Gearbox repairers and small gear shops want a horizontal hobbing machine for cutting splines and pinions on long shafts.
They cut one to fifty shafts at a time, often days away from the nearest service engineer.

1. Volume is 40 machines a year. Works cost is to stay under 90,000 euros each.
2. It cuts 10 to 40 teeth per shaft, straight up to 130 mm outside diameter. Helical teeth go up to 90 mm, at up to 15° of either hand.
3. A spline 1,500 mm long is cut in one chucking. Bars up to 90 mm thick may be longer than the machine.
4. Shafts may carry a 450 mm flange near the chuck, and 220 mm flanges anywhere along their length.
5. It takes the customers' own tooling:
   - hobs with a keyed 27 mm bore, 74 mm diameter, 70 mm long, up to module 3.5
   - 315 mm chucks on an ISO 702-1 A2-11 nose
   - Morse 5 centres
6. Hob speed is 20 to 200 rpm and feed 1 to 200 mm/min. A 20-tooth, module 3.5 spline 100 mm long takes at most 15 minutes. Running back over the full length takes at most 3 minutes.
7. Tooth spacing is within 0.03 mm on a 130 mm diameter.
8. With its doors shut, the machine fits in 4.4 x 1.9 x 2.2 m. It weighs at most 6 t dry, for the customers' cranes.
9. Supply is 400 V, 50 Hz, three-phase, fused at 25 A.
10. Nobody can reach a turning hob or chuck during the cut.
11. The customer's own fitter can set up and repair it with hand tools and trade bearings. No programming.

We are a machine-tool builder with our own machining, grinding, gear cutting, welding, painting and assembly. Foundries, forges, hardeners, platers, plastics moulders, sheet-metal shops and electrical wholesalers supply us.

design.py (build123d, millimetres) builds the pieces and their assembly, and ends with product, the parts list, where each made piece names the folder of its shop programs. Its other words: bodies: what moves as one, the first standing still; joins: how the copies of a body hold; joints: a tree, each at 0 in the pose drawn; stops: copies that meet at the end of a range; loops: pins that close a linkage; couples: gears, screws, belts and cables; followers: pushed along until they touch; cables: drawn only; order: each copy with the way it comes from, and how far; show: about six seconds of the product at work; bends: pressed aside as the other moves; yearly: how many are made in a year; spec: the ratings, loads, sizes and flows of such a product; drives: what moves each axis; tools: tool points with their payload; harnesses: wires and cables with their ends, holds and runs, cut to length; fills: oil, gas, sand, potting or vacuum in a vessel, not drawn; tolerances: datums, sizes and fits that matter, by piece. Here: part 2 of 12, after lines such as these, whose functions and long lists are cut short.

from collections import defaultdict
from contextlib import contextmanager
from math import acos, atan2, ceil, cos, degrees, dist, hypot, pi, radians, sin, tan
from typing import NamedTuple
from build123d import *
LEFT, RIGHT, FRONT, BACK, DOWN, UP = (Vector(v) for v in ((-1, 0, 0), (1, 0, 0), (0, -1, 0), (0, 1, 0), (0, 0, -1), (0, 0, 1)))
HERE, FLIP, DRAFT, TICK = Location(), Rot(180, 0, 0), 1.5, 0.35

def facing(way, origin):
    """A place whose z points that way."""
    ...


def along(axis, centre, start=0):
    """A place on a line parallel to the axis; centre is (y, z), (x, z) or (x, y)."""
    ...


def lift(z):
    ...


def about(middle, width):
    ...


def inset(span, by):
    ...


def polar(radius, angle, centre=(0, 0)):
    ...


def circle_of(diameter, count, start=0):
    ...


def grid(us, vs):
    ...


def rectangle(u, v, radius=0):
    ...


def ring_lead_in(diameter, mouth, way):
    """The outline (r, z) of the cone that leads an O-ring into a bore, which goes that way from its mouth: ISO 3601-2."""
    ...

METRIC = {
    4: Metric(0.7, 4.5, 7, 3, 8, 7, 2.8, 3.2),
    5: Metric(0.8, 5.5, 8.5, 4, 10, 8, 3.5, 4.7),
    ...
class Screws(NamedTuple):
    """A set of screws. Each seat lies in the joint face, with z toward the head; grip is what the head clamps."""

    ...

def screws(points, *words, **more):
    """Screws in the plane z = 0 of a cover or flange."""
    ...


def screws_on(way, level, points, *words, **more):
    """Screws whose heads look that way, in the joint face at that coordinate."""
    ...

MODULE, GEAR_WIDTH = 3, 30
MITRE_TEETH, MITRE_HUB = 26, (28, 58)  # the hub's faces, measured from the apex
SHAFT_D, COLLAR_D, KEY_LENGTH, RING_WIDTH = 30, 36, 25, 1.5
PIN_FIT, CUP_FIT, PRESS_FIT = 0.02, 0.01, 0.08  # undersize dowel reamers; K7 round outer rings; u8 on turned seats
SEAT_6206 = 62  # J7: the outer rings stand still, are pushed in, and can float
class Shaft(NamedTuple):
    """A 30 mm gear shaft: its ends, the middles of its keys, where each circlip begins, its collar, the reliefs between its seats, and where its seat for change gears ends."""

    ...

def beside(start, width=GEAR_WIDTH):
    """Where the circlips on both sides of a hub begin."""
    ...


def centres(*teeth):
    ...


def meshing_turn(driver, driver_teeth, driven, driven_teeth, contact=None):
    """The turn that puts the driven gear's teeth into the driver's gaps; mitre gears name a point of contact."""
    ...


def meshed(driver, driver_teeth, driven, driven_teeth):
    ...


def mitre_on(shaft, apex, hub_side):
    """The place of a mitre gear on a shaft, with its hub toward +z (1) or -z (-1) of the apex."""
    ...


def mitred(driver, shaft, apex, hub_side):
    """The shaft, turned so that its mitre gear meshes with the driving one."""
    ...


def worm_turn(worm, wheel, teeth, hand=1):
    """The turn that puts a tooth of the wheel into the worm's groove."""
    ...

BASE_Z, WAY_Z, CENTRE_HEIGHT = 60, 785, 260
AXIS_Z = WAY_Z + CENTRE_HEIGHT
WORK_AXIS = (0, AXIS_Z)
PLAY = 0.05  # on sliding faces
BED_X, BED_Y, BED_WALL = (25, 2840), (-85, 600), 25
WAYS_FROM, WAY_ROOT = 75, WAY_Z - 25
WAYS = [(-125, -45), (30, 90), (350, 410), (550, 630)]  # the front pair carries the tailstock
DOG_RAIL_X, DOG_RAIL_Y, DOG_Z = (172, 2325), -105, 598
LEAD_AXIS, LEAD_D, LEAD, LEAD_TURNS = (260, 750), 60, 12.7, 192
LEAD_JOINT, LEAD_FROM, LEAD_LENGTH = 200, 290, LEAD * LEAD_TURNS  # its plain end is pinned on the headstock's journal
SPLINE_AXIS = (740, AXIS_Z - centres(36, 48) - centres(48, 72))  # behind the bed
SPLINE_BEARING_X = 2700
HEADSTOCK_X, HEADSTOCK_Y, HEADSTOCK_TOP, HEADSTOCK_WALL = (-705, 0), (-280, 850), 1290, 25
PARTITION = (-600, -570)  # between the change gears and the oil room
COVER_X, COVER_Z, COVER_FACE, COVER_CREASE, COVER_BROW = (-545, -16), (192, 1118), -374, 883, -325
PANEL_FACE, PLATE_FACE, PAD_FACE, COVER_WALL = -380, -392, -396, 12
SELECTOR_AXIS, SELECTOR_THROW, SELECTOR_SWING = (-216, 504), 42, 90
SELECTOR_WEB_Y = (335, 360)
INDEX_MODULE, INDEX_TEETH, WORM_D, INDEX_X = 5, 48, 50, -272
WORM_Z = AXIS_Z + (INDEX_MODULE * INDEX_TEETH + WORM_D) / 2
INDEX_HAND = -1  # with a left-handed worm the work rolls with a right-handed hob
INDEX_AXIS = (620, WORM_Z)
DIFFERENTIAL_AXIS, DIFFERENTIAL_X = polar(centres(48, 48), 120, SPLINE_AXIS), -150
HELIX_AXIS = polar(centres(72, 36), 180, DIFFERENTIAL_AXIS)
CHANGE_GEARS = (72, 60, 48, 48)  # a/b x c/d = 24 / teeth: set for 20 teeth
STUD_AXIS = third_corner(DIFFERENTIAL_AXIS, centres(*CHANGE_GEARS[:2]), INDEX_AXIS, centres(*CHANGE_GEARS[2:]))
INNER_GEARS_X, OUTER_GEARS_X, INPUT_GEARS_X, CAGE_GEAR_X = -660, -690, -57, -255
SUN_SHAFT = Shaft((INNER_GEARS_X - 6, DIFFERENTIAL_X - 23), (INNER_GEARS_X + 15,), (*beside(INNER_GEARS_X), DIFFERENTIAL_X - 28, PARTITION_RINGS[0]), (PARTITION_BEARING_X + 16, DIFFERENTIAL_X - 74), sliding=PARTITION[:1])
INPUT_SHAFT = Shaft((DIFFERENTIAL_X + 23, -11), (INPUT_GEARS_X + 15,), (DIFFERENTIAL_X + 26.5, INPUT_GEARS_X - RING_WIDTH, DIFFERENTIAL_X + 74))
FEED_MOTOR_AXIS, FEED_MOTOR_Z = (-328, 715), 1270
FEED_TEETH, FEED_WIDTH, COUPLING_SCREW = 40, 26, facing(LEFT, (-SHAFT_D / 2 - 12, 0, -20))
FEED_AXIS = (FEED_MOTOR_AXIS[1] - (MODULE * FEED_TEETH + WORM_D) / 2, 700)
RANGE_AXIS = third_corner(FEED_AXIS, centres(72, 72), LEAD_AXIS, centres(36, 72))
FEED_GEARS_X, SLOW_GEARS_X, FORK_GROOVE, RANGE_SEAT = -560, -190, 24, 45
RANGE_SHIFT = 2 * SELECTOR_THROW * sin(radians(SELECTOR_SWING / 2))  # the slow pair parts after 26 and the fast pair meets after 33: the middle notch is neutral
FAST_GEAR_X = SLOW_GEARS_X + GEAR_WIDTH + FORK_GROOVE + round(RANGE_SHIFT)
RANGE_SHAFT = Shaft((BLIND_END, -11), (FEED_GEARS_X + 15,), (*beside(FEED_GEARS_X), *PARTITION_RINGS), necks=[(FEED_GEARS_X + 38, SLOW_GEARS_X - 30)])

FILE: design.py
LEAD_JOURNAL = Shaft((INNER_GEARS_X - 6, LEAD_JOINT), (INNER_GEARS_X + 15, SLOW_GEARS_X + 15, FAST_GEAR_X + 15), (*beside(SLOW_GEARS_X), *beside(FAST_GEAR_X), *beside(INNER_GEARS_X)), necks=[(PARTITION[1] + 8, SLOW_GEARS_X - 8)])
JOURNAL_THREAD = (-14, 0)
SHAFT_SPLINES = {"Sun shaft": (DIFFERENTIAL_X - MITRE_HUB[1], SUN_SHAFT.span[1]), "Input shaft": (INPUT_SHAFT.span[0], DIFFERENTIAL_X + MITRE_HUB[1]), "Range shaft": (SLOW_GEARS_X - 10, RANGE_SHAFT.span[1])}
SPLINE_SHAFT = Shaft((INPUT_GEARS_X - 6, SPLINE_BEARING_X + 22), (), (INPUT_GEARS_X - RING_WIDTH, SPLINE_BEARING_X + 16))
SPLINES_FROM, SPLINE_SEAL_D = 16, 36
FORK_AXIS = (round(RANGE_AXIS[0]), 566)
FORK_BLADE, FORK_SLOT_X = inset((SLOW_GEARS_X + GEAR_WIDTH, SLOW_GEARS_X + GEAR_WIDTH + FORK_GROOVE), PLAY), SELECTOR_AXIS[0] - RANGE_SHIFT / 2
FORK_TONGUE, FORK_SLOT_DEPTH = (SELECTOR_WEB_Y[1] + 24, SELECTOR_WEB_Y[1] + 44), 23
FORK_SLOT_TOP = SELECTOR_AXIS[1] + SELECTOR_THROW + 2
ROD_KEEPER = screws_on(LEFT, PARTITION[0], [(FORK_AXIS[0] + 18, FORK_AXIS[1])], 8, 4)
RANGE_CAP = along("X", RANGE_AXIS)

# Oil circuit: sump, strainer, pump (5.5 L/min, relief valve 2 bar), distributor, and ten pipes whose 4 mm bores share the flow
OIL_PUMP, OIL_PUMP_SCREWS = facing(BACK, (-440, HEADSTOCK_Y[1], 420)), screws(circle_of(130, 4, 45), 8, 10)
PUMP_PORTS = [facing(way, OIL_PUMP.position + FRONT * 70 + way * 40) for way in (DOWN, UP)]  # suction, pressure
UNIONS = {6: (9.73, 0.907, 8, 14), 12: (16.66, 1.337, 12, 22)}  # pipe: G 1/8 or G 3/8 thread, its pitch and length, flats
UNION_LENGTH, UNION_FLOOR, HOSE_TAIL, HOSE_BORE = 24, 10, 54, 8
DISTRIBUTOR_X, DISTRIBUTOR_Y, DISTRIBUTOR_Z, GALLERY = (PARTITION[1], PARTITION[1] + 36), (230, 424), (1110, 1160), (PARTITION[1] + 18, 1128)
GALLERY_BORES, GALLERY_STEP = (8, 8.8), 310  # drilled from each end; the wider half takes the inlet
DISTRIBUTOR_SCREWS = screws_on(LEFT, PARTITION[1], grid((265, 355), (1148,)), 8, 21)
OIL_INLET = facing(DOWN, (GALLERY[0], 355, DISTRIBUTOR_Z[0]))
STRAINER = facing(BACK, (OIL_PUMP.position.X, 690, 125))
OIL_PIPES = {  # port, diameter, and the corners of its way
    "Suction pipe": (PUMP_PORTS[0], 12, [(-440, 780, 125), (STRAINER * lift(UNION_FLOOR)).position]),
    "Pressure pipe": (PUMP_PORTS[1], 12, [(-440, 780, 1030), (GALLERY[0], 355, 1030), (OIL_INLET * lift(UNION_FLOOR)).position]),
    "Window pipe": (facing(DOWN, (GALLERY[0], 260, DISTRIBUTOR_Z[0])), 6, [(GALLERY[0], 260, 900), (GALLERY[0], -170, 900), (GALLERY[0], -170, 725), (-159, -230, 725), (-159, -352, 725)]),
    "Feed gear pipe": (facing(DOWN, (GALLERY[0], 295, DISTRIBUTOR_Z[0])), 6, [(GALLERY[0], 295, 930), (-545, 430, 880), (-545, 430, 835)]),
    "Feed worm pipe": (facing(RIGHT, (DISTRIBUTOR_X[1], 375, GALLERY[1])), 6, [(-470, 375, GALLERY[1]), (-470, 375, 1000), (-328, 600, 1000), (-328, 600, 775)]),
    "Differential pipe": (facing(RIGHT, (DISTRIBUTOR_X[1], 335, GALLERY[1])), 6, [(-420, 335, GALLERY[1]), (-420, 335, 1020), (DIFFERENTIAL_X, 668, 1020), (DIFFERENTIAL_X, 668, 980)]),
    "Range gear pipe": (facing(RIGHT, (DISTRIBUTOR_X[1], 310, GALLERY[1])), 6, [(-175, 310, GALLERY[1]), (-175, 345, 860)]),
    "Input gear pipe": (facing(RIGHT, (DISTRIBUTOR_X[1], 403, GALLERY[1])), 6, [(-200, 403, GALLERY[1]), (-85, 640, 1035), (-54, 668, 965)]),
    "Index worm pipe": (facing(RIGHT, (DISTRIBUTOR_X[1], 278, GALLERY[1])), 6, [(-440, 278, GALLERY[1]), (-440, 0, 1170), (INDEX_X - 50, 0, 1170)]),
    "Rear bearing pipe": (facing(FRONT, (GALLERY[0], DISTRIBUTOR_Y[0], GALLERY[1])), 6, [(GALLERY[0], 175, GALLERY[1]), (-500, 120, 1120), (-500, 0, 1120), (-544, 0, 1120)]),
    "Front bearing pipe": (facing(RIGHT, (DISTRIBUTOR_X[1], 250, GALLERY[1])), 6, [(-480, 250, GALLERY[1]), (-480, 250, 1247), (-74, 0, 1247), (-74, 0, 1198)]),
    "Mitre pipe": (facing(BACK, (GALLERY[0], DISTRIBUTOR_Y[1], GALLERY[1])), 6, [(GALLERY[0], 468, GALLERY[1]), (-400, 492, WORM_Z), (-345, 547, WORM_Z)]),
}
OIL_OUTLETS = [port for port, diameter, _ in OIL_PIPES.values() if diameter == 6]
PIPE_BEND, PIPE_WALL = 2.5, 1  # radius in diameters
PIPE_CLIP = facing(RIGHT, (PARTITION[1], -130, 900))
PIPE_CLIP_SCREW = Screws([PIPE_CLIP * FLIP], 6, 18)
DRAIN_PLUG, LEVEL_GLASS = (facing(BACK, (x, HEADSTOCK_Y[1], z)) for x, z in ((-120, 92), (-200, 165)))

# ---- Carriage and cross slide; x from the hob's plane
HOB_X, FEED_RANGE, INFEED_RANGE = 800, (-530, 1470), (-80, 90)
CARRIAGE = Pos(HOB_X, 0, 0)
SADDLE_X, SADDLE_Y, SADDLE_TOP, SADDLE_TAIL = (-200, 198), (-250, 672), 825, 920
WING_END, WING_FRONT, WING_TOP, TAIL_Z = 490, 150, 845, 810
DOVETAIL_ROOT, DOVETAIL_TOP, GIB = 150, 850, 10
KEEPER_X = (-170, -60, 60, 170)
FRONT_KEEPER_SCREWS = screws_on(DOWN, WAY_ROOT - PLAY, grid(KEEPER_X, (-143,)), 10, 18)
REAR_KEEPER_SCREWS = screws_on(DOWN, WAY_ROOT - PLAY, grid((*KEEPER_X, 315, 460), (656,)), 10, 18)
WAY_GIB_SCREWS = [facing(BACK, (x, WAYS[3][1] + PLAY + GIB - 3, 772)) for x in (-150, 150, 300, 450)]  # their tips, in the gib's dimples
CROSS_GIB_SCREWS = [facing(RIGHT, (163, y, 838)) for y in (380, 510, 640, 780)]
SLIDEWAY = rectangle((WAYS[0][0] - PLAY, WAYS[3][1] + GIB + 1), (740, WAY_Z))
WAY_OILERS = [Pos(x, sum(way) / 2, WING_TOP if x > SADDLE_X[1] else SADDLE_TOP) for way in WAYS for x in (-182, 182 if way[0] < WING_FRONT else 468)]
OIL_GROOVES = [rectangle(inset((a.position.X, b.position.X), -5), about(a.position.Y, 7), 3.4) for a, b in zip(WAY_OILERS[::2], WAY_OILERS[1::2])]
WAY_WIPERS = [facing(side, (x, sum(way) / 2, WAY_Z)) * Rot(0, 0, 180 * (side == LEFT)) for way in WAYS for side, x in ((LEFT, SADDLE_X[0]), (RIGHT, SADDLE_X[1] if way[0] < WING_FRONT else WING_END))]
WIPER_SCREWS = screws([(-18, 12), (18, 12)], 4, 3, "Button")
BUFFERS = [facing(LEFT, (SADDLE_X[0], LEAD_AXIS[0], 798)), facing(RIGHT, (SADDLE_X[1], -10, 798))]  # meet thrust housing and tailstock
BUFFER_SCREW = facing(RIGHT, (WING_END, LEAD_AXIS[0], 795))  # meets the lead screw's bracket
SADDLE_EYES = [Pos(x, y, DOVETAIL_TOP) for x, y in grid((-80, 80), (-120, 720))]  # M12 for eye bolts
LEAD_NUT_X, LEAD_NUT_TOP = (300, 400), 800
LEAD_NUT, LEAD_NUT_SPAN = along("X", LEAD_AXIS, LEAD_NUT_X[0]), (0, LEAD_NUT_X[1] - LEAD_NUT_X[0])
LEAD_OILER, SCREW_WIPER = Pos(sum(LEAD_NUT_X) / 2, LEAD_AXIS[0], WING_TOP), (70, 6)
SCREW_WIPERS = [facing(way, (x, *LEAD_AXIS)) for way, x in zip((LEFT, RIGHT), LEAD_NUT_X)]
LEAD_NUT_SEAT = rectangle(inset(LEAD_NUT_X, -PLAY), about(LEAD_AXIS[0], 136), 10)
LEAD_NUT_SCREWS = screws_on(UP, LEAD_NUT_TOP, grid(inset(LEAD_NUT_X, 20), about(LEAD_AXIS[0], 86)), 10, 18)
RIM_Z, RIM_SHEET = (810, 850), 3
RIM_SCREWS = screws_on(FRONT, SADDLE_Y[0], grid((-170, -95, 65, 170), (817,)), 5, RIM_SHEET, "Button")
RIM_SIDE_SCREWS = [screws_on(way, x, grid(ys, (817,)), 5, RIM_SHEET, "Button") for way, x, ys in ((LEFT, SADDLE_X[0], (-160, 0, 160, 310)), (RIGHT, SADDLE_X[1], (-160, 80)))]
CROSS_AXIS, CROSS_D, CROSS_PITCH, CROSS_BOSS_Y = (-15, 856), 28, 5, (-280, -205)  # Tr28 x 5
HOB_DRAWN_BACK = {"infeed crank": 360 / CROSS_PITCH * INFEED_RANGE[1]}
CROSS_SCREW = facing(FRONT, along("Y", CROSS_AXIS, CROSS_BOSS_Y[0]).position) * Rot(0, 0, -108)
CRANK_SCREW, CRANK_GRIP = screws([(0, 0, 91)], 8, 5), Pos(66, 0, 96)
CROSS_NUT_Y, CROSS_NUT_TOP = (520, 580), 890
CROSS_NUT = facing(FRONT, along("Y", CROSS_AXIS, CROSS_NUT_Y[1]).position)
INFEED_SCALE = (65, 30, 14, [k * 360 / 50 for k in range(50)])  # 0.1 mm a stroke
CROSS_NUT_SCREWS = screws_on(DOWN, CROSS_NUT_TOP, grid(about(CROSS_AXIS[0], 50), inset(CROSS_NUT_Y, 14)), 8, 50)
WAY_COVER_END = CROSS_NUT_Y[0] + INFEED_RANGE[0]
WAY_COVER_BOLTS = screws_on(UP, DOVETAIL_TOP, grid((-85, 72), (-205,)), 12, 14, "Hex")
DESK_X, DESK_TOP, DESK_TILT, DESK_SLOPE, DESK_WALL = (-198, 174), (-372, 728), 21, 112, 14
DESK_PANEL = facing((0, -cos(radians(DESK_TILT)), sin(radians(DESK_TILT))), (sum(DESK_X) / 2, *polar(DESK_SLOPE / 2, -90 - DESK_TILT, DESK_TOP)))
DESK_SCREWS = screws_on(DOWN, WAY_ROOT - PLAY, grid((-160, -60, 50, 115), (-200,)), 8, 25)
DESK_PANEL_SCREWS = screws(grid((-177, 0, 177), (-49, 49)), 4, 2, "Button")
DESK_SWITCHES, DESK_BUTTONS, DESK_STOP = [(-136, -6), (-56, -6)], [(62, 26), (118, 26), (62, -24)], (118, -24)
DESK_CONTROLS = ("hob switch", "coolant switch", "left button", "right button", "start button", "stop button")
TRIP_SWITCH = Pos(0, -150, DOG_Z + 12.5) * Rot(0, 180, 0)
TRIP_SWITCH_SCREWS, TRIP_SWITCH_ENTRY = screws([(-10, 0), (10, 0)], 4, 24), facing(FRONT, (0, -55, 24))
LIMIT_DOG = facing(DOWN, (230, BED_Y[1] + 20, WAY_ROOT - PLAY - REAR_KEEPER_SCREWS.grip))  # under the rear keeper
LIMIT_SWITCHES = {  # at each end of the travel the dog's ramp has pressed one in by 2.9
    name: facing(BACK, (HOB_X + LIMIT_DOG.position.X + end, BED_Y[1], LIMIT_DOG.position.Z - 45)) * Rot(0, 0, 180) for name, end in zip(("left limit", "right limit"), inset(FEED_RANGE, -9))
}
DRAIN = facing(RIGHT, (WING_END, 220, SADDLE_TOP + 1))

COLUMN_X, COLUMN_Y, COLUMN_TOP, COLUMN_WALL, GEAR_WALL = (-195, 265), (335, 825), 1300, 18, (755, 780)
OIL_WALL, COLUMN_FLOOR, GEAR_WALL_WINDOWS = (543, 556), 915, [(-110, 965), (170, 965)]  # between belts and gears
SWIVEL_AXIS, SWIVEL_CIRCLE, SWIVEL_RANGE, PILOT_D, FLANGE_FACE = (0, AXIS_Z), 350, 45, 140, 307
SWIVEL_ANGLES = (35, -5, 145, 185)
SWIVEL = facing(FRONT, along("Y", SWIVEL_AXIS, COLUMN_Y[0]).position)
SWIVEL_BOLTS = [facing(FRONT, along("Y", polar(SWIVEL_CIRCLE / 2, angle, SWIVEL_AXIS), COLUMN_Y[0]).position) for angle in SWIVEL_ANGLES]
SWIVEL_RING_D, SWIVEL_RING_DEPTH, TUNNEL_TOP = 386, 30, 885
SWIVEL_RING = facing(FRONT, (0, COLUMN_Y[0] + SWIVEL_RING_DEPTH, AXIS_Z))
SWIVEL_RING_SCREWS, SWIVEL_RING_JACKS = screws(circle_of(260, 6, 30), 10, 19), circle_of(260, 3)
VERNIER_ANGLE, VERNIER_R, VERNIER_PAD, VERNIER_Z = 165, 186, -158, (1073, 1113)  # on the head, over the ring's scale
SWIVEL_MARKS = range(VERNIER_ANGLE - SWIVEL_RANGE - 5, VERNIER_ANGLE + SWIVEL_RANGE + 6)
SWIVEL_STROKES = [(VERNIER_R + 2, 10, SWIVEL_MARKS[::5]), (VERNIER_R + 0.5, 7, [angle for angle in SWIVEL_MARKS if angle % 5])]  # middle, length, angles
VERNIER_MARKS = [VERNIER_ANGLE + k * 11 / 12 for k in range(-6, 7)]  # five minutes a stroke
VERNIER_SCREWS = screws_on(LEFT, VERNIER_PAD, grid((318,), inset(VERNIER_Z, 9)), 4, 2, "Button")
# The head sits on a trunnion, which a self-locking worm turns by 9 degrees a turn
SWIVEL_MODULE, SWIVEL_TEETH, SWIVEL_WORM_D, SWIVEL_WORM_Y, SWIVEL_WORM_LENGTH = 2.5, 40, 34, 425, 44
SWIVEL_WORM_AXIS, SWIVEL_TEETH_Y = (SWIVEL_WORM_Y, AXIS_Z + (SWIVEL_MODULE * SWIVEL_TEETH + SWIVEL_WORM_D) / 2), about(SWIVEL_WORM_Y, 24)
SWIVEL_WORM, WORM_JOURNAL, WORM_COLLAR, WORM_LUG_X = along("X", SWIVEL_WORM_AXIS) * Rot(0, 0, -90), 40, (50, 8), (-70, -40)
TRUNNION, TRUNNION_D, TRUNNION_FLANGE, TRUNNION_Y = along("Y", SWIVEL_AXIS), 110, 196, (315, 350, 387)  # its nose, the back of its flange, the end of its journal
TRUNNION_PINS, PILOT_RING, PILOT_GROOVE = [TRUNNION * Pos(x, 0, COLUMN_Y[0]) for x in (-84, 84)], (135, 3), (322, 326)
PILOT_LEAD_IN = ring_lead_in(PILOT_D, COLUMN_Y[0], -1)
CROSS_GIB = Pos(DOVETAIL_ROOT + PLAY, sum(COLUMN_Y) / 2, SADDLE_TOP) * Rot(0, 120, 0) * Rot(0, 0, 90)  # its running face, with y up the flank
CROSS_WIPERS = [facing(way, (x, y, DOVETAIL_TOP)) * Rot(0, 0, 180 * (way == BACK)) for way, y in zip((FRONT, BACK), COLUMN_Y) for x in (-146, 146)]
CROSS_OILERS = [facing(FRONT, (x, COLUMN_Y[0], 880)) for x in (-136, 136)]
CROSS_OIL_GROOVES = [rectangle(about(place.position.X, 7), inset(COLUMN_Y, 25), 3.4) for place in CROSS_OILERS]
NUT_OILER = facing(LEFT, (COLUMN_X[0], sum(CROSS_NUT_Y) / 2, 910))  # leads to the cross nut
NUT_OIL_WAY = CROSS_AXIS[0] - COLUMN_X[0] + 4
COLUMN_EYES = [Pos(x, y, COLUMN_TOP) for x, y in ((-120, 362), (190, 362), (215, 768))]  # M16 for eye bolts
PULLEY_AXIS, PULLEYS, PULLEY_Y, BELT_PITCH, BELTS = polar(centres(36, 60), 60, SWIVEL_AXIS), (100, 200), (485, 535), 15, 3
MAIN_MOTOR_AXIS, MAIN_MOTOR_Y, MOTOR_PLATE_TOP = (0, 1437), 545, 1325
MAIN_MOTOR = along("Y", MAIN_MOTOR_AXIS, MAIN_MOTOR_Y)
MOTOR_FOOT_SCREWS = screws_on(UP, MOTOR_PLATE_TOP, grid((-95, 95), (MAIN_MOTOR_Y + 70, MAIN_MOTOR_Y + 210)), 10, 12)  # IEC 112M feet
# The motor plate stands on four jack screws and is clamped down on them: 12 down to fit the belts, 15 up to tension them
MOTOR_PLATE, BELT_TAKE_UP = 12, (-12, 15)
MOTOR_PLATE_SCREWS = screws_on(UP, COLUMN_TOP, grid((-145, 145), (620, 768)), 12, MOTOR_PLATE_TOP - COLUMN_TOP, "Hex", spare=BELT_TAKE_UP[1])
JACK_SCREWS = [Pos(x, y, COLUMN_TOP) for x, y in grid((-145, 145), (654, 734))]  # their tips
HOSE_GUIDE, HOSE_GUIDE_D = (-145, 852), 28  # an eye in the motor plate, through which the head's oil hose slides
SWIVEL_SLACK = 180  # lets that hose lie over the belt guard when the head leans to the right
ARCH_CENTRE, ARCH_RADIUS, ARCH_Y = (10, 1410), 205, (430, 543)
ARCH_SCREWS = screws_on(UP, COLUMN_TOP, grid(about(ARCH_CENTRE[0], 372), inset(ARCH_Y, -12)), 8, 10)
ARCH_SPOT_FACE = (18, 2)  # under their heads: diameter and depth
SLOT_COVER_SCREWS = screws_on(BACK, ARCH_Y[1], grid((-140,), (1345, 1390)), 5, 1.5, "Button")
SPEED_GEARS_Y = GEAR_WALL[1] + 2
SPEED_COVER_SCREWS = screws_on(BACK, COLUMN_Y[1], grid(inset(COLUMN_X, 13), (925, 1100, 1275)), 8, 10)
COLUMN_DRAIN = facing(BACK, (200, COLUMN_Y[1] + SPEED_COVER_SCREWS.grip, COLUMN_FLOOR + 10))
SIDE_CAP = facing(LEFT, (COLUMN_X[0], 652, 1003))
SIDE_CAP_SCREWS = screws(circle_of(108, 3, 90), 6, 5)
SIDE_PLUGS = [facing(LEFT, (COLUMN_X[0], y, z)) for y, z in ((724, 1243), (640, 1240), (565, 1227))]
WORM_BLOCK, WORM_BLOCK_SIZE = facing(LEFT, (COLUMN_X[0], *SWIVEL_WORM_AXIS)), ((-80, 30), (-38, 38), (0, 30))
WORM_BLOCK_SCREWS = screws(grid((-30, 19), (-27, 27)), 8, 21)
SHELF_Z, SHELF_END, SHELF_Y = 1075, 525, (340, 440)
SHELF_SCREWS = screws_on(RIGHT, COLUMN_X[1], grid(inset(SHELF_Y, 22), (1000, 1035)), 8, 10)
LAMP, VALVE = Pos(488, 380, SHELF_Z), Pos(330, 380, SHELF_Z)
LAMP_SCREWS = screws(grid((-22, 22), (-22, 22)), 5, 8, "Button")
VALVE_SCREWS = screws([(-28, 0), (28, 0)], 5, 8, "Button")
NOZZLE_PATH = [(330, 350, 1100), (330, 170, 1100), (200, 48, 1096), (135, 34, 1090)]
VALVE_INLET = facing(BACK, (0, 24, NOZZLE_PATH[0][2] - SHELF_Z))
NOZZLE = facing((Vector(NOZZLE_PATH[-1]) - Vector(NOZZLE_PATH[-2])).normalized(), NOZZLE_PATH[-1])

# Transfer box on the carriage's tail
TRANSFER_Y, TRANSFER_GEARS_Y, TRANSFER_HALF = (COLUMN_Y[1] + 10 + INFEED_RANGE[1], 985), 950, 135
TRANSFER_Z = (610, 1120)
IDLER_AXIS, LOW_AXIS = (0, AXIS_Z - centres(36, 48)), (0, SPLINE_AXIS[1])
TRANSFER_SCREWS = screws_on(DOWN, TAIL_Z, grid((-68, 95), (688, 890)), 10, 20)
TRANSFER_COVER_SCREWS = screws_on(BACK, TRANSFER_Y[1], grid((-125, 125), (660, 800, 940, 1080)), 8, 25)
TRANSFER_PINS = [along("Y", point, TRANSFER_Y[1]) for point in ((-125, 730), (125, 1010))]
TRANSFER_SEATS, TRANSFER_NOSE_X, SHEATH_D = ((LOW_AXIS, SEAT_6206), (IDLER_AXIS, SEAT_6206), (SWIVEL_AXIS, 80 - CUP_FIT)), (-85, 125), 40
RETAINER, RETAINER_SCREWS = along("X", SPLINE_AXIS, TRANSFER_NOSE_X[1]), screws(circle_of(100, 4, 45), 6, 6)
SLIDING_MITRE_RING = 118
# Two telescopic spiral springs cover the spline shaft, from a recess in the seal cap and in the bracket to the transfer box.
SPIRAL_D, SPIRAL_CLOSED, SPIRAL_RECESS, SPIRAL_PLAY = (53, 88), 150, 8, 0.5  # the large end springs open in its recess; the small end is free to turn
SPIRAL_SEATS = [(17, TRANSFER_NOSE_X[0] + SPIRAL_RECESS), (SPLINE_BEARING_X - 7, TRANSFER_NOSE_X[1] + RETAINER_SCREWS.grip)]  # x on the bed, x on the carriage
TUNNEL_Y = (COLUMN_Y[1] + SPEED_COVER_SCREWS.grip, TRANSFER_Y[0] - INFEED_RANGE[0] + 10)
TUNNEL_HALF, TUNNEL_Z = TRANSFER_HALF + 4, (DOVETAIL_TOP + 6, TRANSFER_Z[1] + 4)
TRANSFER_EYE = Pos(0, TRANSFER_Y[0] + 11, TRANSFER_Z[1])  # M10 for an eye bolt
IDLER_SHAFT = Shaft((930, 1001), (TRANSFER_GEARS_Y + 15,), beside(TRANSFER_GEARS_Y))
LOW_SHAFT = Shaft((SPLINE_AXIS[0] + 23, 1001), (SPLINE_AXIS[0] + 43, TRANSFER_GEARS_Y + 15), (SPLINE_AXIS[0] + 26.5, TRANSFER_GEARS_Y + GEAR_WIDTH, TRANSFER_Y[1] - RING_WIDTH), (SPLINE_AXIS[0] + 74, TRANSFER_GEARS_Y))

# ---- Hob head
HOB_AXIS, HOB_D, HOB_Z, HOB_BORE, HOB_MODULE, HOB_GASHES = (0, 120), 74, (992, 1062), 27, 3.5, 12
HEAD_TEETH = (18, 72)
PINION_AXIS = (0, HOB_AXIS[1] + centres(*HEAD_TEETH))
HEAD_HALF, HEAD_FACE, CHANNEL_HALF, CHANNEL_FLOOR = 130, 175, 105, 200
CASE_Z, CASE_LID_TOP, CASE_LEFT, CASE_BACK, CASE_RADIUS = (1325, 1495), 1510, -195, 330, 145
SHIFT_AXIS, SHIFT_RANGE, SHIFT_LUG_Z = (85, 235), (-10, 30), (1215, 1255)
SHIFT_SCREW, SHIFT_GRIP = along("Z", SHIFT_AXIS, CASE_LID_TOP) * Rot(0, 0, 178), Pos(90, 0, 62)
HOB_NOSE_Z, HOB_BEARINGS_Z, HOB_SPINDLE_TOP, HEAD_GEARS_Z = 1102, (1132, 1183), 1490, 1390
HOB_HOUSING_Z, HOB_SPLINES, HOB_NUT = (1120, 1205), (1295, HOB_SPINDLE_TOP), (10, HOB_BEARINGS_Z[1] + 37, HOB_BEARINGS_Z[1] + 21)
DRAWBAR_BORES, DRAWBAR_STEP = (17, 19), 1305  # drilled from the nose and from the top
WHEEL_BEARINGS_Z, WHEEL_SEAT, WHEEL_LENGTH = (CASE_Z[0] + 20, CASE_LID_TOP - 16), 65, 50
MORSE_4, MORSE_5 = (31.267, 0.0519, 102.5), (44.399, 0.0526, 129.5)  # mouth, taper, length of the shank
HOB_SOCKET, QUILL_SOCKET = 108, 135  # depths
DRIVE_FLATS, HOB_GAUGE_Z = 32, HOB_NOSE_Z + 15  # the arbor's flats in the nose's slot carry the torque, DIN 2207 and DIN 2201
DRIVE_SLOT = rectangle(about(0, DRIVE_FLATS), (HOB_NOSE_Z - 2, HOB_GAUGE_Z), 1)
CASE_BORES = [(HOB_AXIS, 80 - CUP_FIT, WHEEL_BEARINGS_Z[0]), (HOB_AXIS, 72, CASE_Z[0] + 8), (HOB_AXIS, 43, CASE_Z[0]), (PINION_AXIS, 62, CASE_Z[0]), (SHIFT_AXIS, 17, CASE_Z[0]), (SHIFT_AXIS, 28, CASE_Z[1] - 12)]  # axis, diameter, floor
SLIDE_KEEPERS = [facing(FRONT, (x, HEAD_FACE, 1133)) * Rot(0, 0, angle) for x, angle in ((118, 0), (-118, 180))]
SLIDE_KEEPER_HOLES = screws(grid((0,), range(-132, 133, 66)), 8, 6)
SLIDE_CLAMPS = [Pos(-22, v) for v in (-99, 99)]  # the tips of set screws in each keeper, which lock the slide for the cut
SHIFT_STROKES = [(v, 8 if v % 10 else 12) for v in range(-60, 1, 2)]  # the shift scale on a keeper's edge: place and length
HOUSING_FRONT, PLUG_RECESS, SPACER, DRAWBAR = 58, (32, 3), 22, 295
SLIDE_PLUG = facing(FRONT, (0, HOUSING_FRONT, 1158))
OILING_PLATE, OILING_PLATE_SCREWS = facing(FRONT, (0, HOUSING_FRONT, 1190)), screws([(-13, 0), (13, 0)], 5, 1.5, "Button")
OUTER_BEARING_Z = (930, 960)
ARBOR_FLATS_Z, ARBOR_THREAD = (-18, -2), (OUTER_BEARING_Z[0] - 26 - HOB_GAUGE_Z, OUTER_BEARING_Z[0] + 2 - HOB_GAUGE_Z)  # from the gauge line
OUTER_BEARING_BOLTS = screws_on(FRONT, HEAD_FACE + PLAY, grid((-52, 52), (945,)), 12, 45, "Hex")
BEARING_KEY = along("Z", (0, HEAD_FACE + PLAY + SHAFT_D / 2), sum(OUTER_BEARING_Z) / 2) * Rot(0, 0, -90)  # brings the outer bearing back onto the spindle's axis
BEARING_OILER, SEALING_DISC = facing(FRONT, (0, HOB_AXIS[1] - 34, sum(OUTER_BEARING_Z) / 2)), (89, 0.3)
COLLAR_SCREWS = screws_on(UP, 1205, grid((-52, 52), (95, 160)), 6, 21)
CASE_SCREWS = screws_on(UP, CASE_Z[0], [(-105, 300), (105, 300), (-50, 220), (46, 220)], 10, 20)
CASE_LID_SCREWS = screws_on(UP, CASE_Z[1], [(-185, 0), (-185, 160), (-180, 318), (0, 320), (130, 318), (135, 160)], 6, 8)
CASE_PINS, LID_PINS = [Pos(x, y, CASE_Z[0]) for x, y in ((-110, 235), (50, 298))], [Pos(x, 270, CASE_Z[1]) for x in (-185, 135)]
PINION_TOP_BEARING = CASE_Z[1] - 5  # in a blind seat of the lid: the pinion lies between two bearings
CASE_COVER = facing(FRONT, (-118, -48, 1400))
CASE_COVER_SCREWS = screws(circle_of(130, 3), 6, 5)
CASE_GLASS = facing(FRONT, (4, HOB_AXIS[1] - CASE_RADIUS - 2, 1452))
CONE_CAP_SCREWS = screws(circle_of(140, 4, 45), 6, 8)
GRAB_BAR = Pos(-6, -5, CASE_LID_TOP)
GRAB_BAR_SCREWS, GRAB_BAR_AXIS = screws([(-70, 20), (60, 20)], 6, 5), (-24, 28)
GRAB_BAR_ENDS = [screws_on(way, way.X * 97.5, [GRAB_BAR_AXIS], 8, 5) for way in (LEFT, RIGHT)]
SHROUD_SCREWS = screws_on(DOWN, CASE_Z[0], grid((-76, 76), (115,)), 6, 22)
OILER = facing(LEFT, (-HEAD_HALF, 235, 1105))
HEAD_FOOT, HEAD_EYES = 915, [Pos(x, 275, CASE_Z[0]) for x in (-75, 75)]  # M12 for eye bolts
SHIFT_POCKET = rectangle(about(SHIFT_AXIS[0], 48), (SHIFT_LUG_Z[0] + SHIFT_RANGE[0], SHIFT_LUG_Z[1] + SHIFT_RANGE[1]), 6)
DRIVE_SHAFT = Shaft((PINION_AXIS[1] + 23, 1075), (PINION_AXIS[1] + 43, SPEED_GEARS_Y + 15), (PINION_AXIS[1] + 26.5, SPEED_GEARS_Y + GEAR_WIDTH), (PINION_AXIS[1] + 74, SPEED_GEARS_Y - 16))
DRIVE_SPLINES, PULLEY_BEARINGS_Y = (COLUMN_Y[1] + 14, DRIVE_SHAFT.span[1]), (OIL_WALL[0], SPEED_GEARS_Y - 16)  # the pulley overhangs, so that the belts slip off its front
PULLEY_BOSS_END = OIL_WALL[0] + 29
PULLEY_SHAFT = Shaft((PULLEY_Y[0] - 7, COLUMN_Y[1] + 4), (sum(PULLEY_Y) / 2, SPEED_GEARS_Y + 15), (*beside(PULLEY_Y[0], 50), *beside(PULLEY_BEARINGS_Y[1], 16 + GEAR_WIDTH), PULLEY_BEARINGS_Y[0] - RING_WIDTH))
PULLEY_SCREW, PINION_BEARINGS_Z = facing(RIGHT, (27, 0, 0)), (AXIS_Z + 74, CASE_Z[0] - 16)
PINION_SHAFT = Shaft((AXIS_Z + 23, HEAD_GEARS_Z + 33), (AXIS_Z + 43,), (*beside(AXIS_Z + 28), PINION_BEARINGS_Z[0] - RING_WIDTH))

# The head's oil: the pulley shaft drives a pump that lifts 0.6 L/min from the column through a filter into the gear case.
# From there it overflows to the column, and drips through a throttle onto the hob slide's ways
HEAD_PUMP = facing(BACK, along("Y", PULLEY_AXIS, COLUMN_Y[1] + SPEED_COVER_SCREWS.grip).position)
HEAD_PUMP_SCREWS, HEAD_PUMP_SPIGOT, HEAD_PUMP_ROTOR, TANG, TANG_SLOT = screws(circle_of(60, 4, 45), 6, 6), 40, (11, 25), 8, 12
BANJOS = {6: (10, 8), 12: (18, 14)}  # pipe: the outlet's height above the port, and the radius of the ring
HEAD_PUMP_PORTS = [facing(way, way * 40 + UP * BANJOS[12][0]) for way in (RIGHT, LEFT)]  # suction, pressure
SUCTION_PORT = facing(BACK, (165, HEAD_PUMP.position.Y, COLUMN_FLOOR + 40)) * Rot(0, 0, -90)  # a port's x is the way of its banjo's outlet
FILTER, FILTER_HOUSING, FILTER_DISC, FILTER_BORE = along("Z", (-128, 175), CASE_LID_TOP), (92, 42), (56, 5), 46
FILTER_SCREWS, FILTER_PORT = screws(circle_of(72, 3, 30), 6, 20), FILTER * lift(FILTER_HOUSING[1]) * Rot(0, 0, 120)
OVERFLOW_PORT = facing(RIGHT, (CASE_RADIUS, 225, 1458)) * Rot(0, 0, -90)
RETURN_PORT = facing(RIGHT, (COLUMN_X[1], 600, 1030)) * Rot(0, 0, -135)
DRIP_PORTS = [facing(LEFT, (CASE_LEFT - 4, 94, 1455)) * Rot(0, 0, 90), facing(LEFT, (-HEAD_HALF, 215, 1282)) * Rot(0, 0, 180)]
DRIP_HOLE, COLUMN_BREATHER = facing(FRONT, (-88, CHANNEL_FLOOR, DRIP_PORTS[1].position.Z)), Pos(220, 620, COLUMN_TOP)

# ---- Tailstock; x from the left edge of its base
TAILSTOCK_X = 1915
TAILSTOCK = Pos(TAILSTOCK_X, 0, 0)
TAIL_BASE, TAIL_BASE_TOP, BARREL_X, BARREL_D = 322, 855, (-180, 315), 124
# A taper gib in front of each tenon keeps it against the inner way; facing the gib's head back takes up wear
TENON_LENGTH, TAPER_GIB, GIB_TAPER, GIB_HEIGHT = 60, 6, 50, 14
TENONS_X, TENON_Y = [(0, TENON_LENGTH), (TAIL_BASE - TENON_LENGTH, TAIL_BASE)], inset((WAYS[0][1], WAYS[1][0]), 0.01)
TAIL_GIBS = [Pos(x, TENON_Y[0], WAY_Z - 7.5) * Rot(0, turn, 0) for x, turn in ((0, 0), (TAIL_BASE, 180))]
GIB_ROOM = [(-10, -5), (TENON_LENGTH, -5), *[(x, TAPER_GIB - x / GIB_TAPER) for x in (TENON_LENGTH, -10)]]
TAIL_GIB_SCREW = screws_on(LEFT, 0, [(16, 0)], 6, 8)
QUILL_D, QUILL_X, QUILL_STROKE, QUILL_PITCH = 80, (-200, 200), 100, 5  # Tr24 x 5, left-handed: the lever, turned clockwise, advances the quill
QUILL_KEY = facing(BACK, (20, QUILL_D / 2 + 26, AXIS_Z))
QUILL_CAP_SCREWS = screws(circle_of(97, 4, 45), 6, 8)
QUILL_HUB = along("X", WORK_AXIS, BARREL_X[1] + 20)
QUILL_LEVER = lift(32) * Rot(0, 0, -118) * Rot(0, 90, 0) * lift(10)
QUILL_CLAMPS = [facing(FRONT, (x, -QUILL_D / 2, AXIS_Z)) * Rot(0, 0, angle) for x, angle in ((-148, 0), (0, 13))]
CLAMP_LEVER, CLAMP_PAD = lift(50) * Rot(0, 84, 0) * lift(3), 12
CLAMP_ANGLE, ECCENTRICITY, CLAMP_Y = 76, 2, (WAYS[0][1] + WAYS[1][0]) / 2
ECCENTRIC, ECCENTRIC_STOP = facing(FRONT, (168, CLAMP_Y, 815)) * Rot(0, 0, CLAMP_ANGLE), facing(FRONT, (108, WAYS[0][0], 818))
ECCENTRIC_LEVER, CLAMP_SWING = lift(136) * Rot(0, 92, 0) * lift(2), 88
EYE_GUIDE = rectangle(about(ECCENTRIC.position.X, 52.2), about(CLAMP_Y, 30.2), 6)
ECCENTRIC_CENTRE = polar(ECCENTRICITY, 120 - CLAMP_ANGLE)
CLAMP_BOLT = screws_on(UP, WAY_ROOT, [(46, CLAMP_Y)], 16, 79, "Hex")  # a second clamp for heavy cuts: at 150 N m it holds 12 kN
CLAMP_BOLT_WASHER = CLAMP_BOLT.seats[0] * lift(CLAMP_BOLT.grip - 3)
SPANNER_WINDOW, SPANNER_WINDOW_Y = ((20, 120), (CLAMP_BOLT_WASHER.position.Z, 884), 10), (CLAMP_Y - 22, WAYS[1][1])  # x, z and corners; milled from the back, its floor seats that washer
QUILL_SLOT = (QUILL_KEY.position.X - QUILL_X[0] - 8, QUILL_KEY.position.X - QUILL_X[0] + QUILL_STROKE + 4.05)  # drawn back 4 further, the quill's screw pushes the centre out
QUILL_THREAD, QUILL_RELIEF = (-300, -130), (18, 12)  # the groove behind the thread: diameter and width
TAILSTOCK_RANGE = (HOB_X + SADDLE_X[1] + 8 - TAILSTOCK_X, 560)
TAILSTOCK_STOP = Pos(TAILSTOCK_X + TAIL_BASE + TAILSTOCK_RANGE[1] + 8, CLAMP_Y, 702)

# ---- Guards
TUBE, TUBE_WALL = 40, 3
FRAME_X, FRAME_Y, FRAME_Z = 2870, (-45, 565), (755, 985)  # the middles of the end frame's legs; their foot and top
FRAME_FEET = [facing(RIGHT, (BED_X[1], y, FRAME_Z[0] - 110)) for y in FRAME_Y]
FRAME_FOOT_SCREWS = screws([(0, -85), (0, 45)], 12, 15)
RAIL_X, RAIL_Y, RAIL_Z, RAIL_WIDTH = (-695, 2920), 295, (1842, 1912), 50
RAIL_SLOT = (60, 2750)
LEFT_POST_X, POST_FOOT = -668, 10
POST_SCREWS = screws_on(UP, HEADSTOCK_TOP, grid((-690, -610), about(RAIL_Y, 200)), 8, POST_FOOT)
GUSSET, GUSSET_SHEET = 95, 4
END_GUARD_TOP, END_GUARD_RIBS, GUARD_SHEET = 1188, (364, 604), 2
END_GUARD_LINE = [(112, WAY_Z + 8), (112, 842), (300, END_GUARD_TOP), (1090, END_GUARD_TOP), (1090, 1110), (860, WAY_Z + 8)]
END_GUARD_SCREWS = screws_on(LEFT, FRAME_X - TUBE / 2, grid((225, 440, 520), (FRAME_Z[1] - TUBE / 2,)), 6, GUARD_SHEET, "Button")

ROD_AXIS, ROD_D, ROD_X = (1040, 1168), 25, (45, FRAME_X - TUBE / 2 - GUARD_SHEET)
ROD_BRACKET_SCREWS = screws_on(RIGHT, 0, grid((740, 800), (ROD_AXIS[1],)), 8, 6)
ROD_SCREWS = [screws_on(LEFT, ROD_X[0], [ROD_AXIS], 8, 6), screws_on(RIGHT, ROD_X[1], [ROD_AXIS], 8, GUARD_SHEET)]
HOOD_X, HOOD_RANGE, HOOD_LEAN = (950, 1518), (-745, 1235), 8
HOOD_FOOT, HOOD_FRONT = (-322, 1000), 940
HOOD_LINE = [HOOD_FOOT, polar(HOOD_FRONT, 90 - HOOD_LEAN, HOOD_FOOT), (200, 1962), (640, 1962), (1062, 1930), (1062, 1270)]
HOOD_FACE = facing((0, -cos(radians(HOOD_LEAN)), sin(radians(HOOD_LEAN))), (sum(HOOD_X) / 2, *HOOD_FOOT)) * lift(GUARD_SHEET / 2)
WINDOW_X, WINDOW_UP = (-206, 206), (150, 872)
PANE_SCREWS = screws(grid((-226, 226), (135, 335, 510, 690)) + grid((-75, 75), (130, 892)) + grid((-226, 226), (892,)), 5, GUARD_SHEET, "Button", 6).at(lift(-GUARD_SHEET))
HOOD_HANDLE = HOOD_FACE * Pos(-18, 76, 0)
HANDLE_SCREWS = Screws([Pos(x, 0, 0) * FLIP for x in (-68, 68)], 6, GUARD_SHEET, "Button")
TROLLEYS = [Pos(x, RAIL_Y, RAIL_Z[0] + TUBE_WALL) for x in inset(HOOD_X, 60)]
TROLLEY_LENGTH, HANGER_Z, HANGER_SHEET = 90, 1830, 5
RAIL_OPENINGS = [rectangle(RAIL_SLOT, about(RAIL_Y, 14), 6), rectangle((RAIL_SLOT[0], RAIL_SLOT[0] + TROLLEY_LENGTH + 10), about(RAIL_Y, 42), 6)]  # the trolleys go in at the second
TROLLEY_SCREWS = screws_on(DOWN, HANGER_Z - RAIL_Z[0] - TUBE_WALL, [(-18, 0), (18, 0)], 6, HANGER_SHEET)
HANGER_SCREWS = screws_on(UP, 1961 - RAIL_Z[0] - TUBE_WALL, [(-18, -10), (18, -10)], 6, GUARD_SHEET, "Button")
RAIL_STOPS_X = [place.position.X + travel + side * (TROLLEY_LENGTH / 2 + 6) for place, travel, side in zip(TROLLEYS, HOOD_RANGE, (-1, 1))]
RAIL_STOPS = screws_on(FRONT, RAIL_Y, grid(RAIL_STOPS_X, (RAIL_Z[0] + 30,)), 8, RAIL_WIDTH / 2, behind=RAIL_WIDTH / 2)
HOOD_ROLLERS = [facing(FRONT, (x, HOOD_LINE[-1][0] - GUARD_SHEET / 2, ROD_AXIS[1] + (ROD_D + 30) / 2)) for x in inset(HOOD_X, 40)]
# Pushed over the cut, the hood's pin rides up a leaf spring on the carriage, however far the rod sags, and drops into its notch.
# The carriage then tows the hood; only there does the sensor see its magnet
HOOD_BACK, HOOD_PIN_X, CATCH_Z = HOOD_LINE[-1][0] + GUARD_SHEET / 2, sum(HOOD_X) / 2 - 130, 1352
HOOD_PIN, HOOD_SWITCH = screws_on(BACK, HOOD_BACK, [(HOOD_PIN_X, CATCH_Z + 23.9)], 8, RAIL_WIDTH - TUBE_WALL, behind=GUARD_SHEET), facing(BACK, (HOOD_PIN_X, HOOD_BACK, 1310)) * Rot(0, 0, 90)
DRIVER_WIDTH, DRIVER_SHEET, DRIVER_Y = 160, 4, (TRANSFER_Y[1] + TRANSFER_COVER_SCREWS.grip, HOOD_BACK + 64)
DRIVER_SCREWS = screws_on(BACK, DRIVER_Y[0], grid((-60, 60), about(AXIS_Z + 15, 60)), 8, DRIVER_SHEET)
HOOD_SENSOR = facing(FRONT, (0, HOOD_BACK + 33, HOOD_SWITCH.position.Z))
CATCH, CATCH_WIDTH, CATCH_SHEET = Pos(0, HOOD_BACK + 24, CATCH_Z), 36, 0.8
CATCH_LINE = [(-78, 0), (-58, 0), (-10, 24), (0, 15), (10, 24), (58, 0), (72, 0)]  # the hood lies on it with 40 N, and goes in or out with about 50 N
CATCH_SCREWS = screws(grid((-68,), (-9, 9)), 5, CATCH_SHEET, "Button")

# ---- Cabinet
CABINET_X, CABINET_Y, CABINET_Z = (FRAME_X + TUBE / 2, 3160), (-62, 590), (185, 855)
CABINET_FOOT_SCREWS = screws([(0, v, CABINET_X[0] - BED_X[1]) for v in (-45, 85)], 8, GUARD_SHEET)
MAIN_SWITCH, CABINET_STOP, CABINET_BUTTON, KEY_SWITCH = (facing(FRONT, (x, CABINET_Y[0], z)) for x, z in ((3092, 652), (3108, 804), (3042, 804), (3000, 502)))
LUG = 1  # a ring terminal's thickness; the paint is taken off under it
EARTH_SCREW = screws_on(FRONT, CABINET_Y[0] + 1, [(3010, 230)], 8, 1, behind=1, spare=7)
CABINET_HINGES = [Pos(CABINET_X[1] + 0.5, CABINET_Y[1] + 8, z) * Rot(0, 0, 180) for z in inset(CABINET_Z, 120)]
DOOR_FOAM, DOOR_GAP = 6, 4  # the seal as sold and as squeezed
CABINET_DOOR_X = (CABINET_X[1] + DOOR_GAP, CABINET_X[1] + 28)
CABINET_LOCK, LOCK_CAM_SCREW = facing(RIGHT, (CABINET_DOOR_X[1], CABINET_Y[0] + 50, 400)), screws([(0, 0)], 6, 2.5, "Button")
CABINET_SWING = 212
BED_BOND = [screws_on(FRONT, CABINET_Y[1] - 1, [(2930, 420)], 8, 1, behind=1, spare=7), screws_on(BACK, BED_Y[1], [(2790, 420)], 8, LUG)]  # a stud in the shell, and a screw in the bed
BOND_SCREWS = [screws_on(way, level, [point], 5, 1, "Button", 1, METRIC[5].nut) for way, level, point in ((BACK, CABINET_Y[1] - 1, (3125, 600)), (RIGHT, CABINET_DOOR_X[1] - 1, (555, 400)))]  # on shell and door
SWITCH_PLATE_SCREWS = screws(grid((-48, 48), (-75, 75)), 4, GUARD_SHEET, "Button", GUARD_SHEET)
GEAR_PLATE = facing(RIGHT, (CABINET_X[0] + GUARD_SHEET + 20, 270, 515))
GEAR_PLATE_SCREWS = screws(grid((-265, 265), (-280, 280)), 6, GUARD_SHEET, "Button")
STANDOFF_SCREWS = GEAR_PLATE_SCREWS.at(lift(-20) * FLIP)
DIN_RAILS = [Pos(-50, v, GUARD_SHEET) for v in (200, 5, -186)]
RAIL_ROWS = (
    {"K6": "Safety relay", "F1": "Breaker", "F2": "Breaker", "F3": "Pump breaker", "F4": "Pump breaker", "F5": "Control breaker", "F6": "Control breaker"},
    {"K1": "Contactor", "K2": "Contactor", "K3": "Contactor", "K4": "Contactor", "K5": "Safety relay", "G1": "Power supply"},
    dict.fromkeys(("X1", "X2", "X3", "X4"), "Terminal row"),
)
WIRING_DUCT, DUCT_SLOTS, WIRING_DUCT_SCREWS, WIRE_LEVEL = (300, 40, 60), (22.5, 16), screws([(-120, 0), (120, 0)], 4, 2, "Button"), 28
LID_BARB = 0.5
CROSS_DUCTS = [Pos(-63, v, GUARD_SHEET) for v in (290, 110, -100)]
UPRIGHT_DUCTS = [Pos(-235, v, GUARD_SHEET) * Rot(0, 0, 90) for v in (155, -145)]
DIN_RAIL_SCREWS = screws([(-143, 0), (143, 0)], 4, 1, "Button")
INVERTER = Pos(185, 110, GUARD_SHEET)
EARTH_BAR, EARTH_BAR_SCREWS = Pos(150, -150, GUARD_SHEET), screws([(-37, 0), (37, 0)], 4, 2, "Button")
INVERTER_SCREWS = screws(grid((-63, 63), (-86, 86)), 4, 2, "Button")
CABINET_GLANDS = {name: facing(DOWN, (x, y, CABINET_Z[0])) for name, x, y in (("mains", 3120, -10), ("limits", 2990, 300))}
CABINET_GLANDS |= {name: facing(DOWN, (2942, y, CABINET_Z[0])) for name, y in (("coolant", 100), ("hob", 145), ("desk", 190), ("signals", 260), ("oil", 330), ("encoder", 445), ("feed", 490))}

# ---- Cable ways
TRAY_LENGTH, TRAY_WIDTH, TRAY_Z, TRAY_LANES, TIE_SLOT = 470, 140, 245, (16, 40, 106), (8, 3)  # lanes from the bed's back: signals, power, carriage
TRAYS = [Pos(x, BED_Y[1], TRAY_Z) for x in (2565, 1740, 1270, 800, 330)]
TRAY_SCREWS, TRAY_TIES = screws_on(BACK, 0, grid((-150, 150), (26,)), 6, GUARD_SHEET, "Button"), (200, -200)
CHAIN_WIDTH, CHAIN_STRIP, CHAIN_HEIGHT, CHAIN_PITCH, CHAIN_LINKS, CHAIN_RADIUS = 50, 0.6, 32, 46, 37, 175
CHAIN_Y, CHAIN_Z = BED_Y[1] + TRAY_LANES[2], TRAY_Z + CHAIN_HEIGHT / 2
RISER_X, RISER_TIES, BRACKET_SHEET = 350, (700, 870), 4
BRACKET_X, BRACKET_FOOT, BRACKET_TIE = (205, 374), TRAY_Z + 2 * CHAIN_RADIUS, 245
CHAIN_ENDS = TRAYS[2].position.X + TRAY_TIES[0] - 20, HOB_X + BRACKET_TIE - 20
CHAIN_TURN = (sum(CHAIN_ENDS) + pi * CHAIN_RADIUS - CHAIN_LINKS * CHAIN_PITCH) / 2  # x of the bend's centre
CHAIN_SCREWS = screws(grid((-29,), (-14, 14)), 5, 2, "Button")  # from the tie beside each end
TRAY_CHAIN_SCREWS = CHAIN_SCREWS.at(Pos(TRAY_TIES[0], TRAY_LANES[2], 0))._replace(behind=GUARD_SHEET)
BRACKET_CHAIN_SCREWS = CHAIN_SCREWS.at(Pos(BRACKET_TIE, CHAIN_Y, BRACKET_FOOT))
CHAIN_BRACKET_SCREWS = screws_on(BACK, SADDLE_Y[1], grid((230, 310), (825,)), 8, BRACKET_SHEET)
DESK_BORE, DESK_BORE_D, DESK_POCKET_Y = (148, 802), 12, (-242, -162)  # takes the desk's cable through the saddle
RIB_BORE = facing(RIGHT, (SADDLE_X[1], 702, DESK_BORE[1]))
DESK_GROMMET = facing((0, 36, -130), (0, -297, 616))
MOUNT_SCREW, MOUNT_HEIGHT = screws([(-14, 0)], 5, 3, "Button"), 8
UPRIGHT, SLANTING = Rot(0, 0, 90), Rot(0, 0, 45)
SIGNAL_MOUNTS = [facing(BACK, (x, HEADSTOCK_Y[1], z)) * turn for x, z, turn in (*[(x, 235, HERE) for x in range(-70, -531, -115)], (-615, 270, SLANTING), (-650, 380, UPRIGHT))]
POWER_MOUNTS = [facing(BACK, (x, HEADSTOCK_Y[1], z)) * turn for x, z, turn in ((-70, 270, HERE), (-215, 270, HERE), *[(-595, z, UPRIGHT) for z in (400, 800, 1200)])]
GEAR_ROOM_MOUNTS = [facing(LEFT, (PARTITION[0], y, z)) * turn for y, z, turn in ((620, 562, HERE), (250, 562, HERE), (-120, 562, HERE), (-225, 820, UPRIGHT))]
COVER_MOUNTS = [facing(BACK, (x, COVER_FACE + COVER_WALL, z)) * turn for x, z, turn in (*[(-480, z, UPRIGHT) for z in (850, 760, 620)], (-340, 800, HERE), (-230, 800, HERE), (-130, 850, UPRIGHT))]
COLUMN_MOUNT = facing(RIGHT, (COLUMN_X[1], 700, 1270)) * UPRIGHT
LIMIT_MOUNTS = [facing(BACK, (place.position.X, BED_Y[1], z)) * UPRIGHT for place in LIMIT_SWITCHES.values() for z in (360, 500)]
DRIVER_MOUNT, TRANSFER_MOUNT = (facing(BACK, point) * UPRIGHT for point in ((55, DRIVER_Y[1], 1195), (95, DRIVER_Y[0], 930)))
SADDLE_MOUNT = facing(RIGHT, (SADDLE_X[1], 870, 800))
DESK_MOUNT = facing(BACK, (275, SADDLE_Y[1] + BRACKET_SHEET, DESK_BORE[1]))  # holds the desk's cable before the bore
DESK_MOUNT_SCREW = MOUNT_SCREW.at(lift(-BRACKET_SHEET))._replace(grip=MOUNT_SCREW.grip + BRACKET_SHEET)
INVERTER_TIES = {end: Pos(u, -58, GUARD_SHEET) * UPRIGHT for end, u in (("U1", 150), ("U1c", 175))}
HEADSTOCK_GLANDS = [facing(BACK, (-650, HEADSTOCK_Y[1], 580)), facing(LEFT, (PARTITION[0], -225, 1090))]
GROMMET_HOLE, MOTOR_CABLE_D = 12, 10

# ---- Each shaft's line, turned so that its gear stands in mesh; z on it is the module's coordinate
HOB_LINE = along("Z", HOB_AXIS)
PINION_LINE = meshed(HOB_LINE, HEAD_TEETH[1], along("Z", PINION_AXIS), HEAD_TEETH[0])
DRIVE_LINE = mitred(mitre_on(PINION_LINE, AXIS_Z, 1), along("Y", SWIVEL_AXIS), PINION_AXIS[1], 1)
PULLEY_LINE = meshed(DRIVE_LINE, 60, along("Y", PULLEY_AXIS), 36)
IDLER_LINE = meshed(DRIVE_LINE, 36, along("Y", IDLER_AXIS), 48)
LOW_LINE = meshed(IDLER_LINE, 48, along("Y", LOW_AXIS), 72)
SPLINE_LINE = mitred(mitre_on(LOW_LINE, SPLINE_AXIS[0], 1), along("X", SPLINE_AXIS), 0, 1)
INPUT_LINE = meshed(SPLINE_LINE, 48, along("X", DIFFERENTIAL_AXIS), 48)
CAGE = along("X", DIFFERENTIAL_AXIS, DIFFERENTIAL_X) * Rot(0, 0, 90)
PLANETS = [mitred(mitre_on(INPUT_LINE, DIFFERENTIAL_X, 1), facing(way, CAGE.position), 0, 1) for way in (UP, DOWN)]
SUN_LINE = mitred(PLANETS[0], along("X", DIFFERENTIAL_AXIS), DIFFERENTIAL_X, -1)
HELIX_LINE = meshed(CAGE, 72, along("X", HELIX_AXIS), 36)
HELIX_LOCK = HELIX_LINE * lift(PARTITION[0]) * FLIP
STUD_LINE = meshed(SUN_LINE, CHANGE_GEARS[0], along("X", STUD_AXIS), CHANGE_GEARS[1])
INDEX_LINE = meshed(STUD_LINE, CHANGE_GEARS[2], along("X", INDEX_AXIS), CHANGE_GEARS[3])
WORM_LINE = mitred(mitre_on(INDEX_LINE, INDEX_X, -1), along("Y", (INDEX_X, WORM_Z)), INDEX_AXIS[0], -1)
WORK_LINE = along("X", WORK_AXIS) * Rot(0, 0, 90)
INDEX_WHEEL_TURN = worm_turn(WORM_LINE, WORK_LINE, INDEX_TEETH, INDEX_HAND) + 60
FEED_WORM = along("Z", FEED_MOTOR_AXIS, FEED_AXIS[1])
FEED_LINE = along("X", FEED_AXIS) * Rot(0, 0, worm_turn(FEED_WORM, along("X", FEED_AXIS), FEED_TEETH))
RANGE_LINE = meshed(FEED_LINE, 72, along("X", RANGE_AXIS), 72)
LEAD_LINE = along("X", LEAD_AXIS)
LEAD_KEYS_TURN = meshing_turn(RANGE_LINE, 36, LEAD_LINE, 72)
JOURNAL_LINE = LEAD_LINE * Rot(0, 0, LEAD_KEYS_TURN)
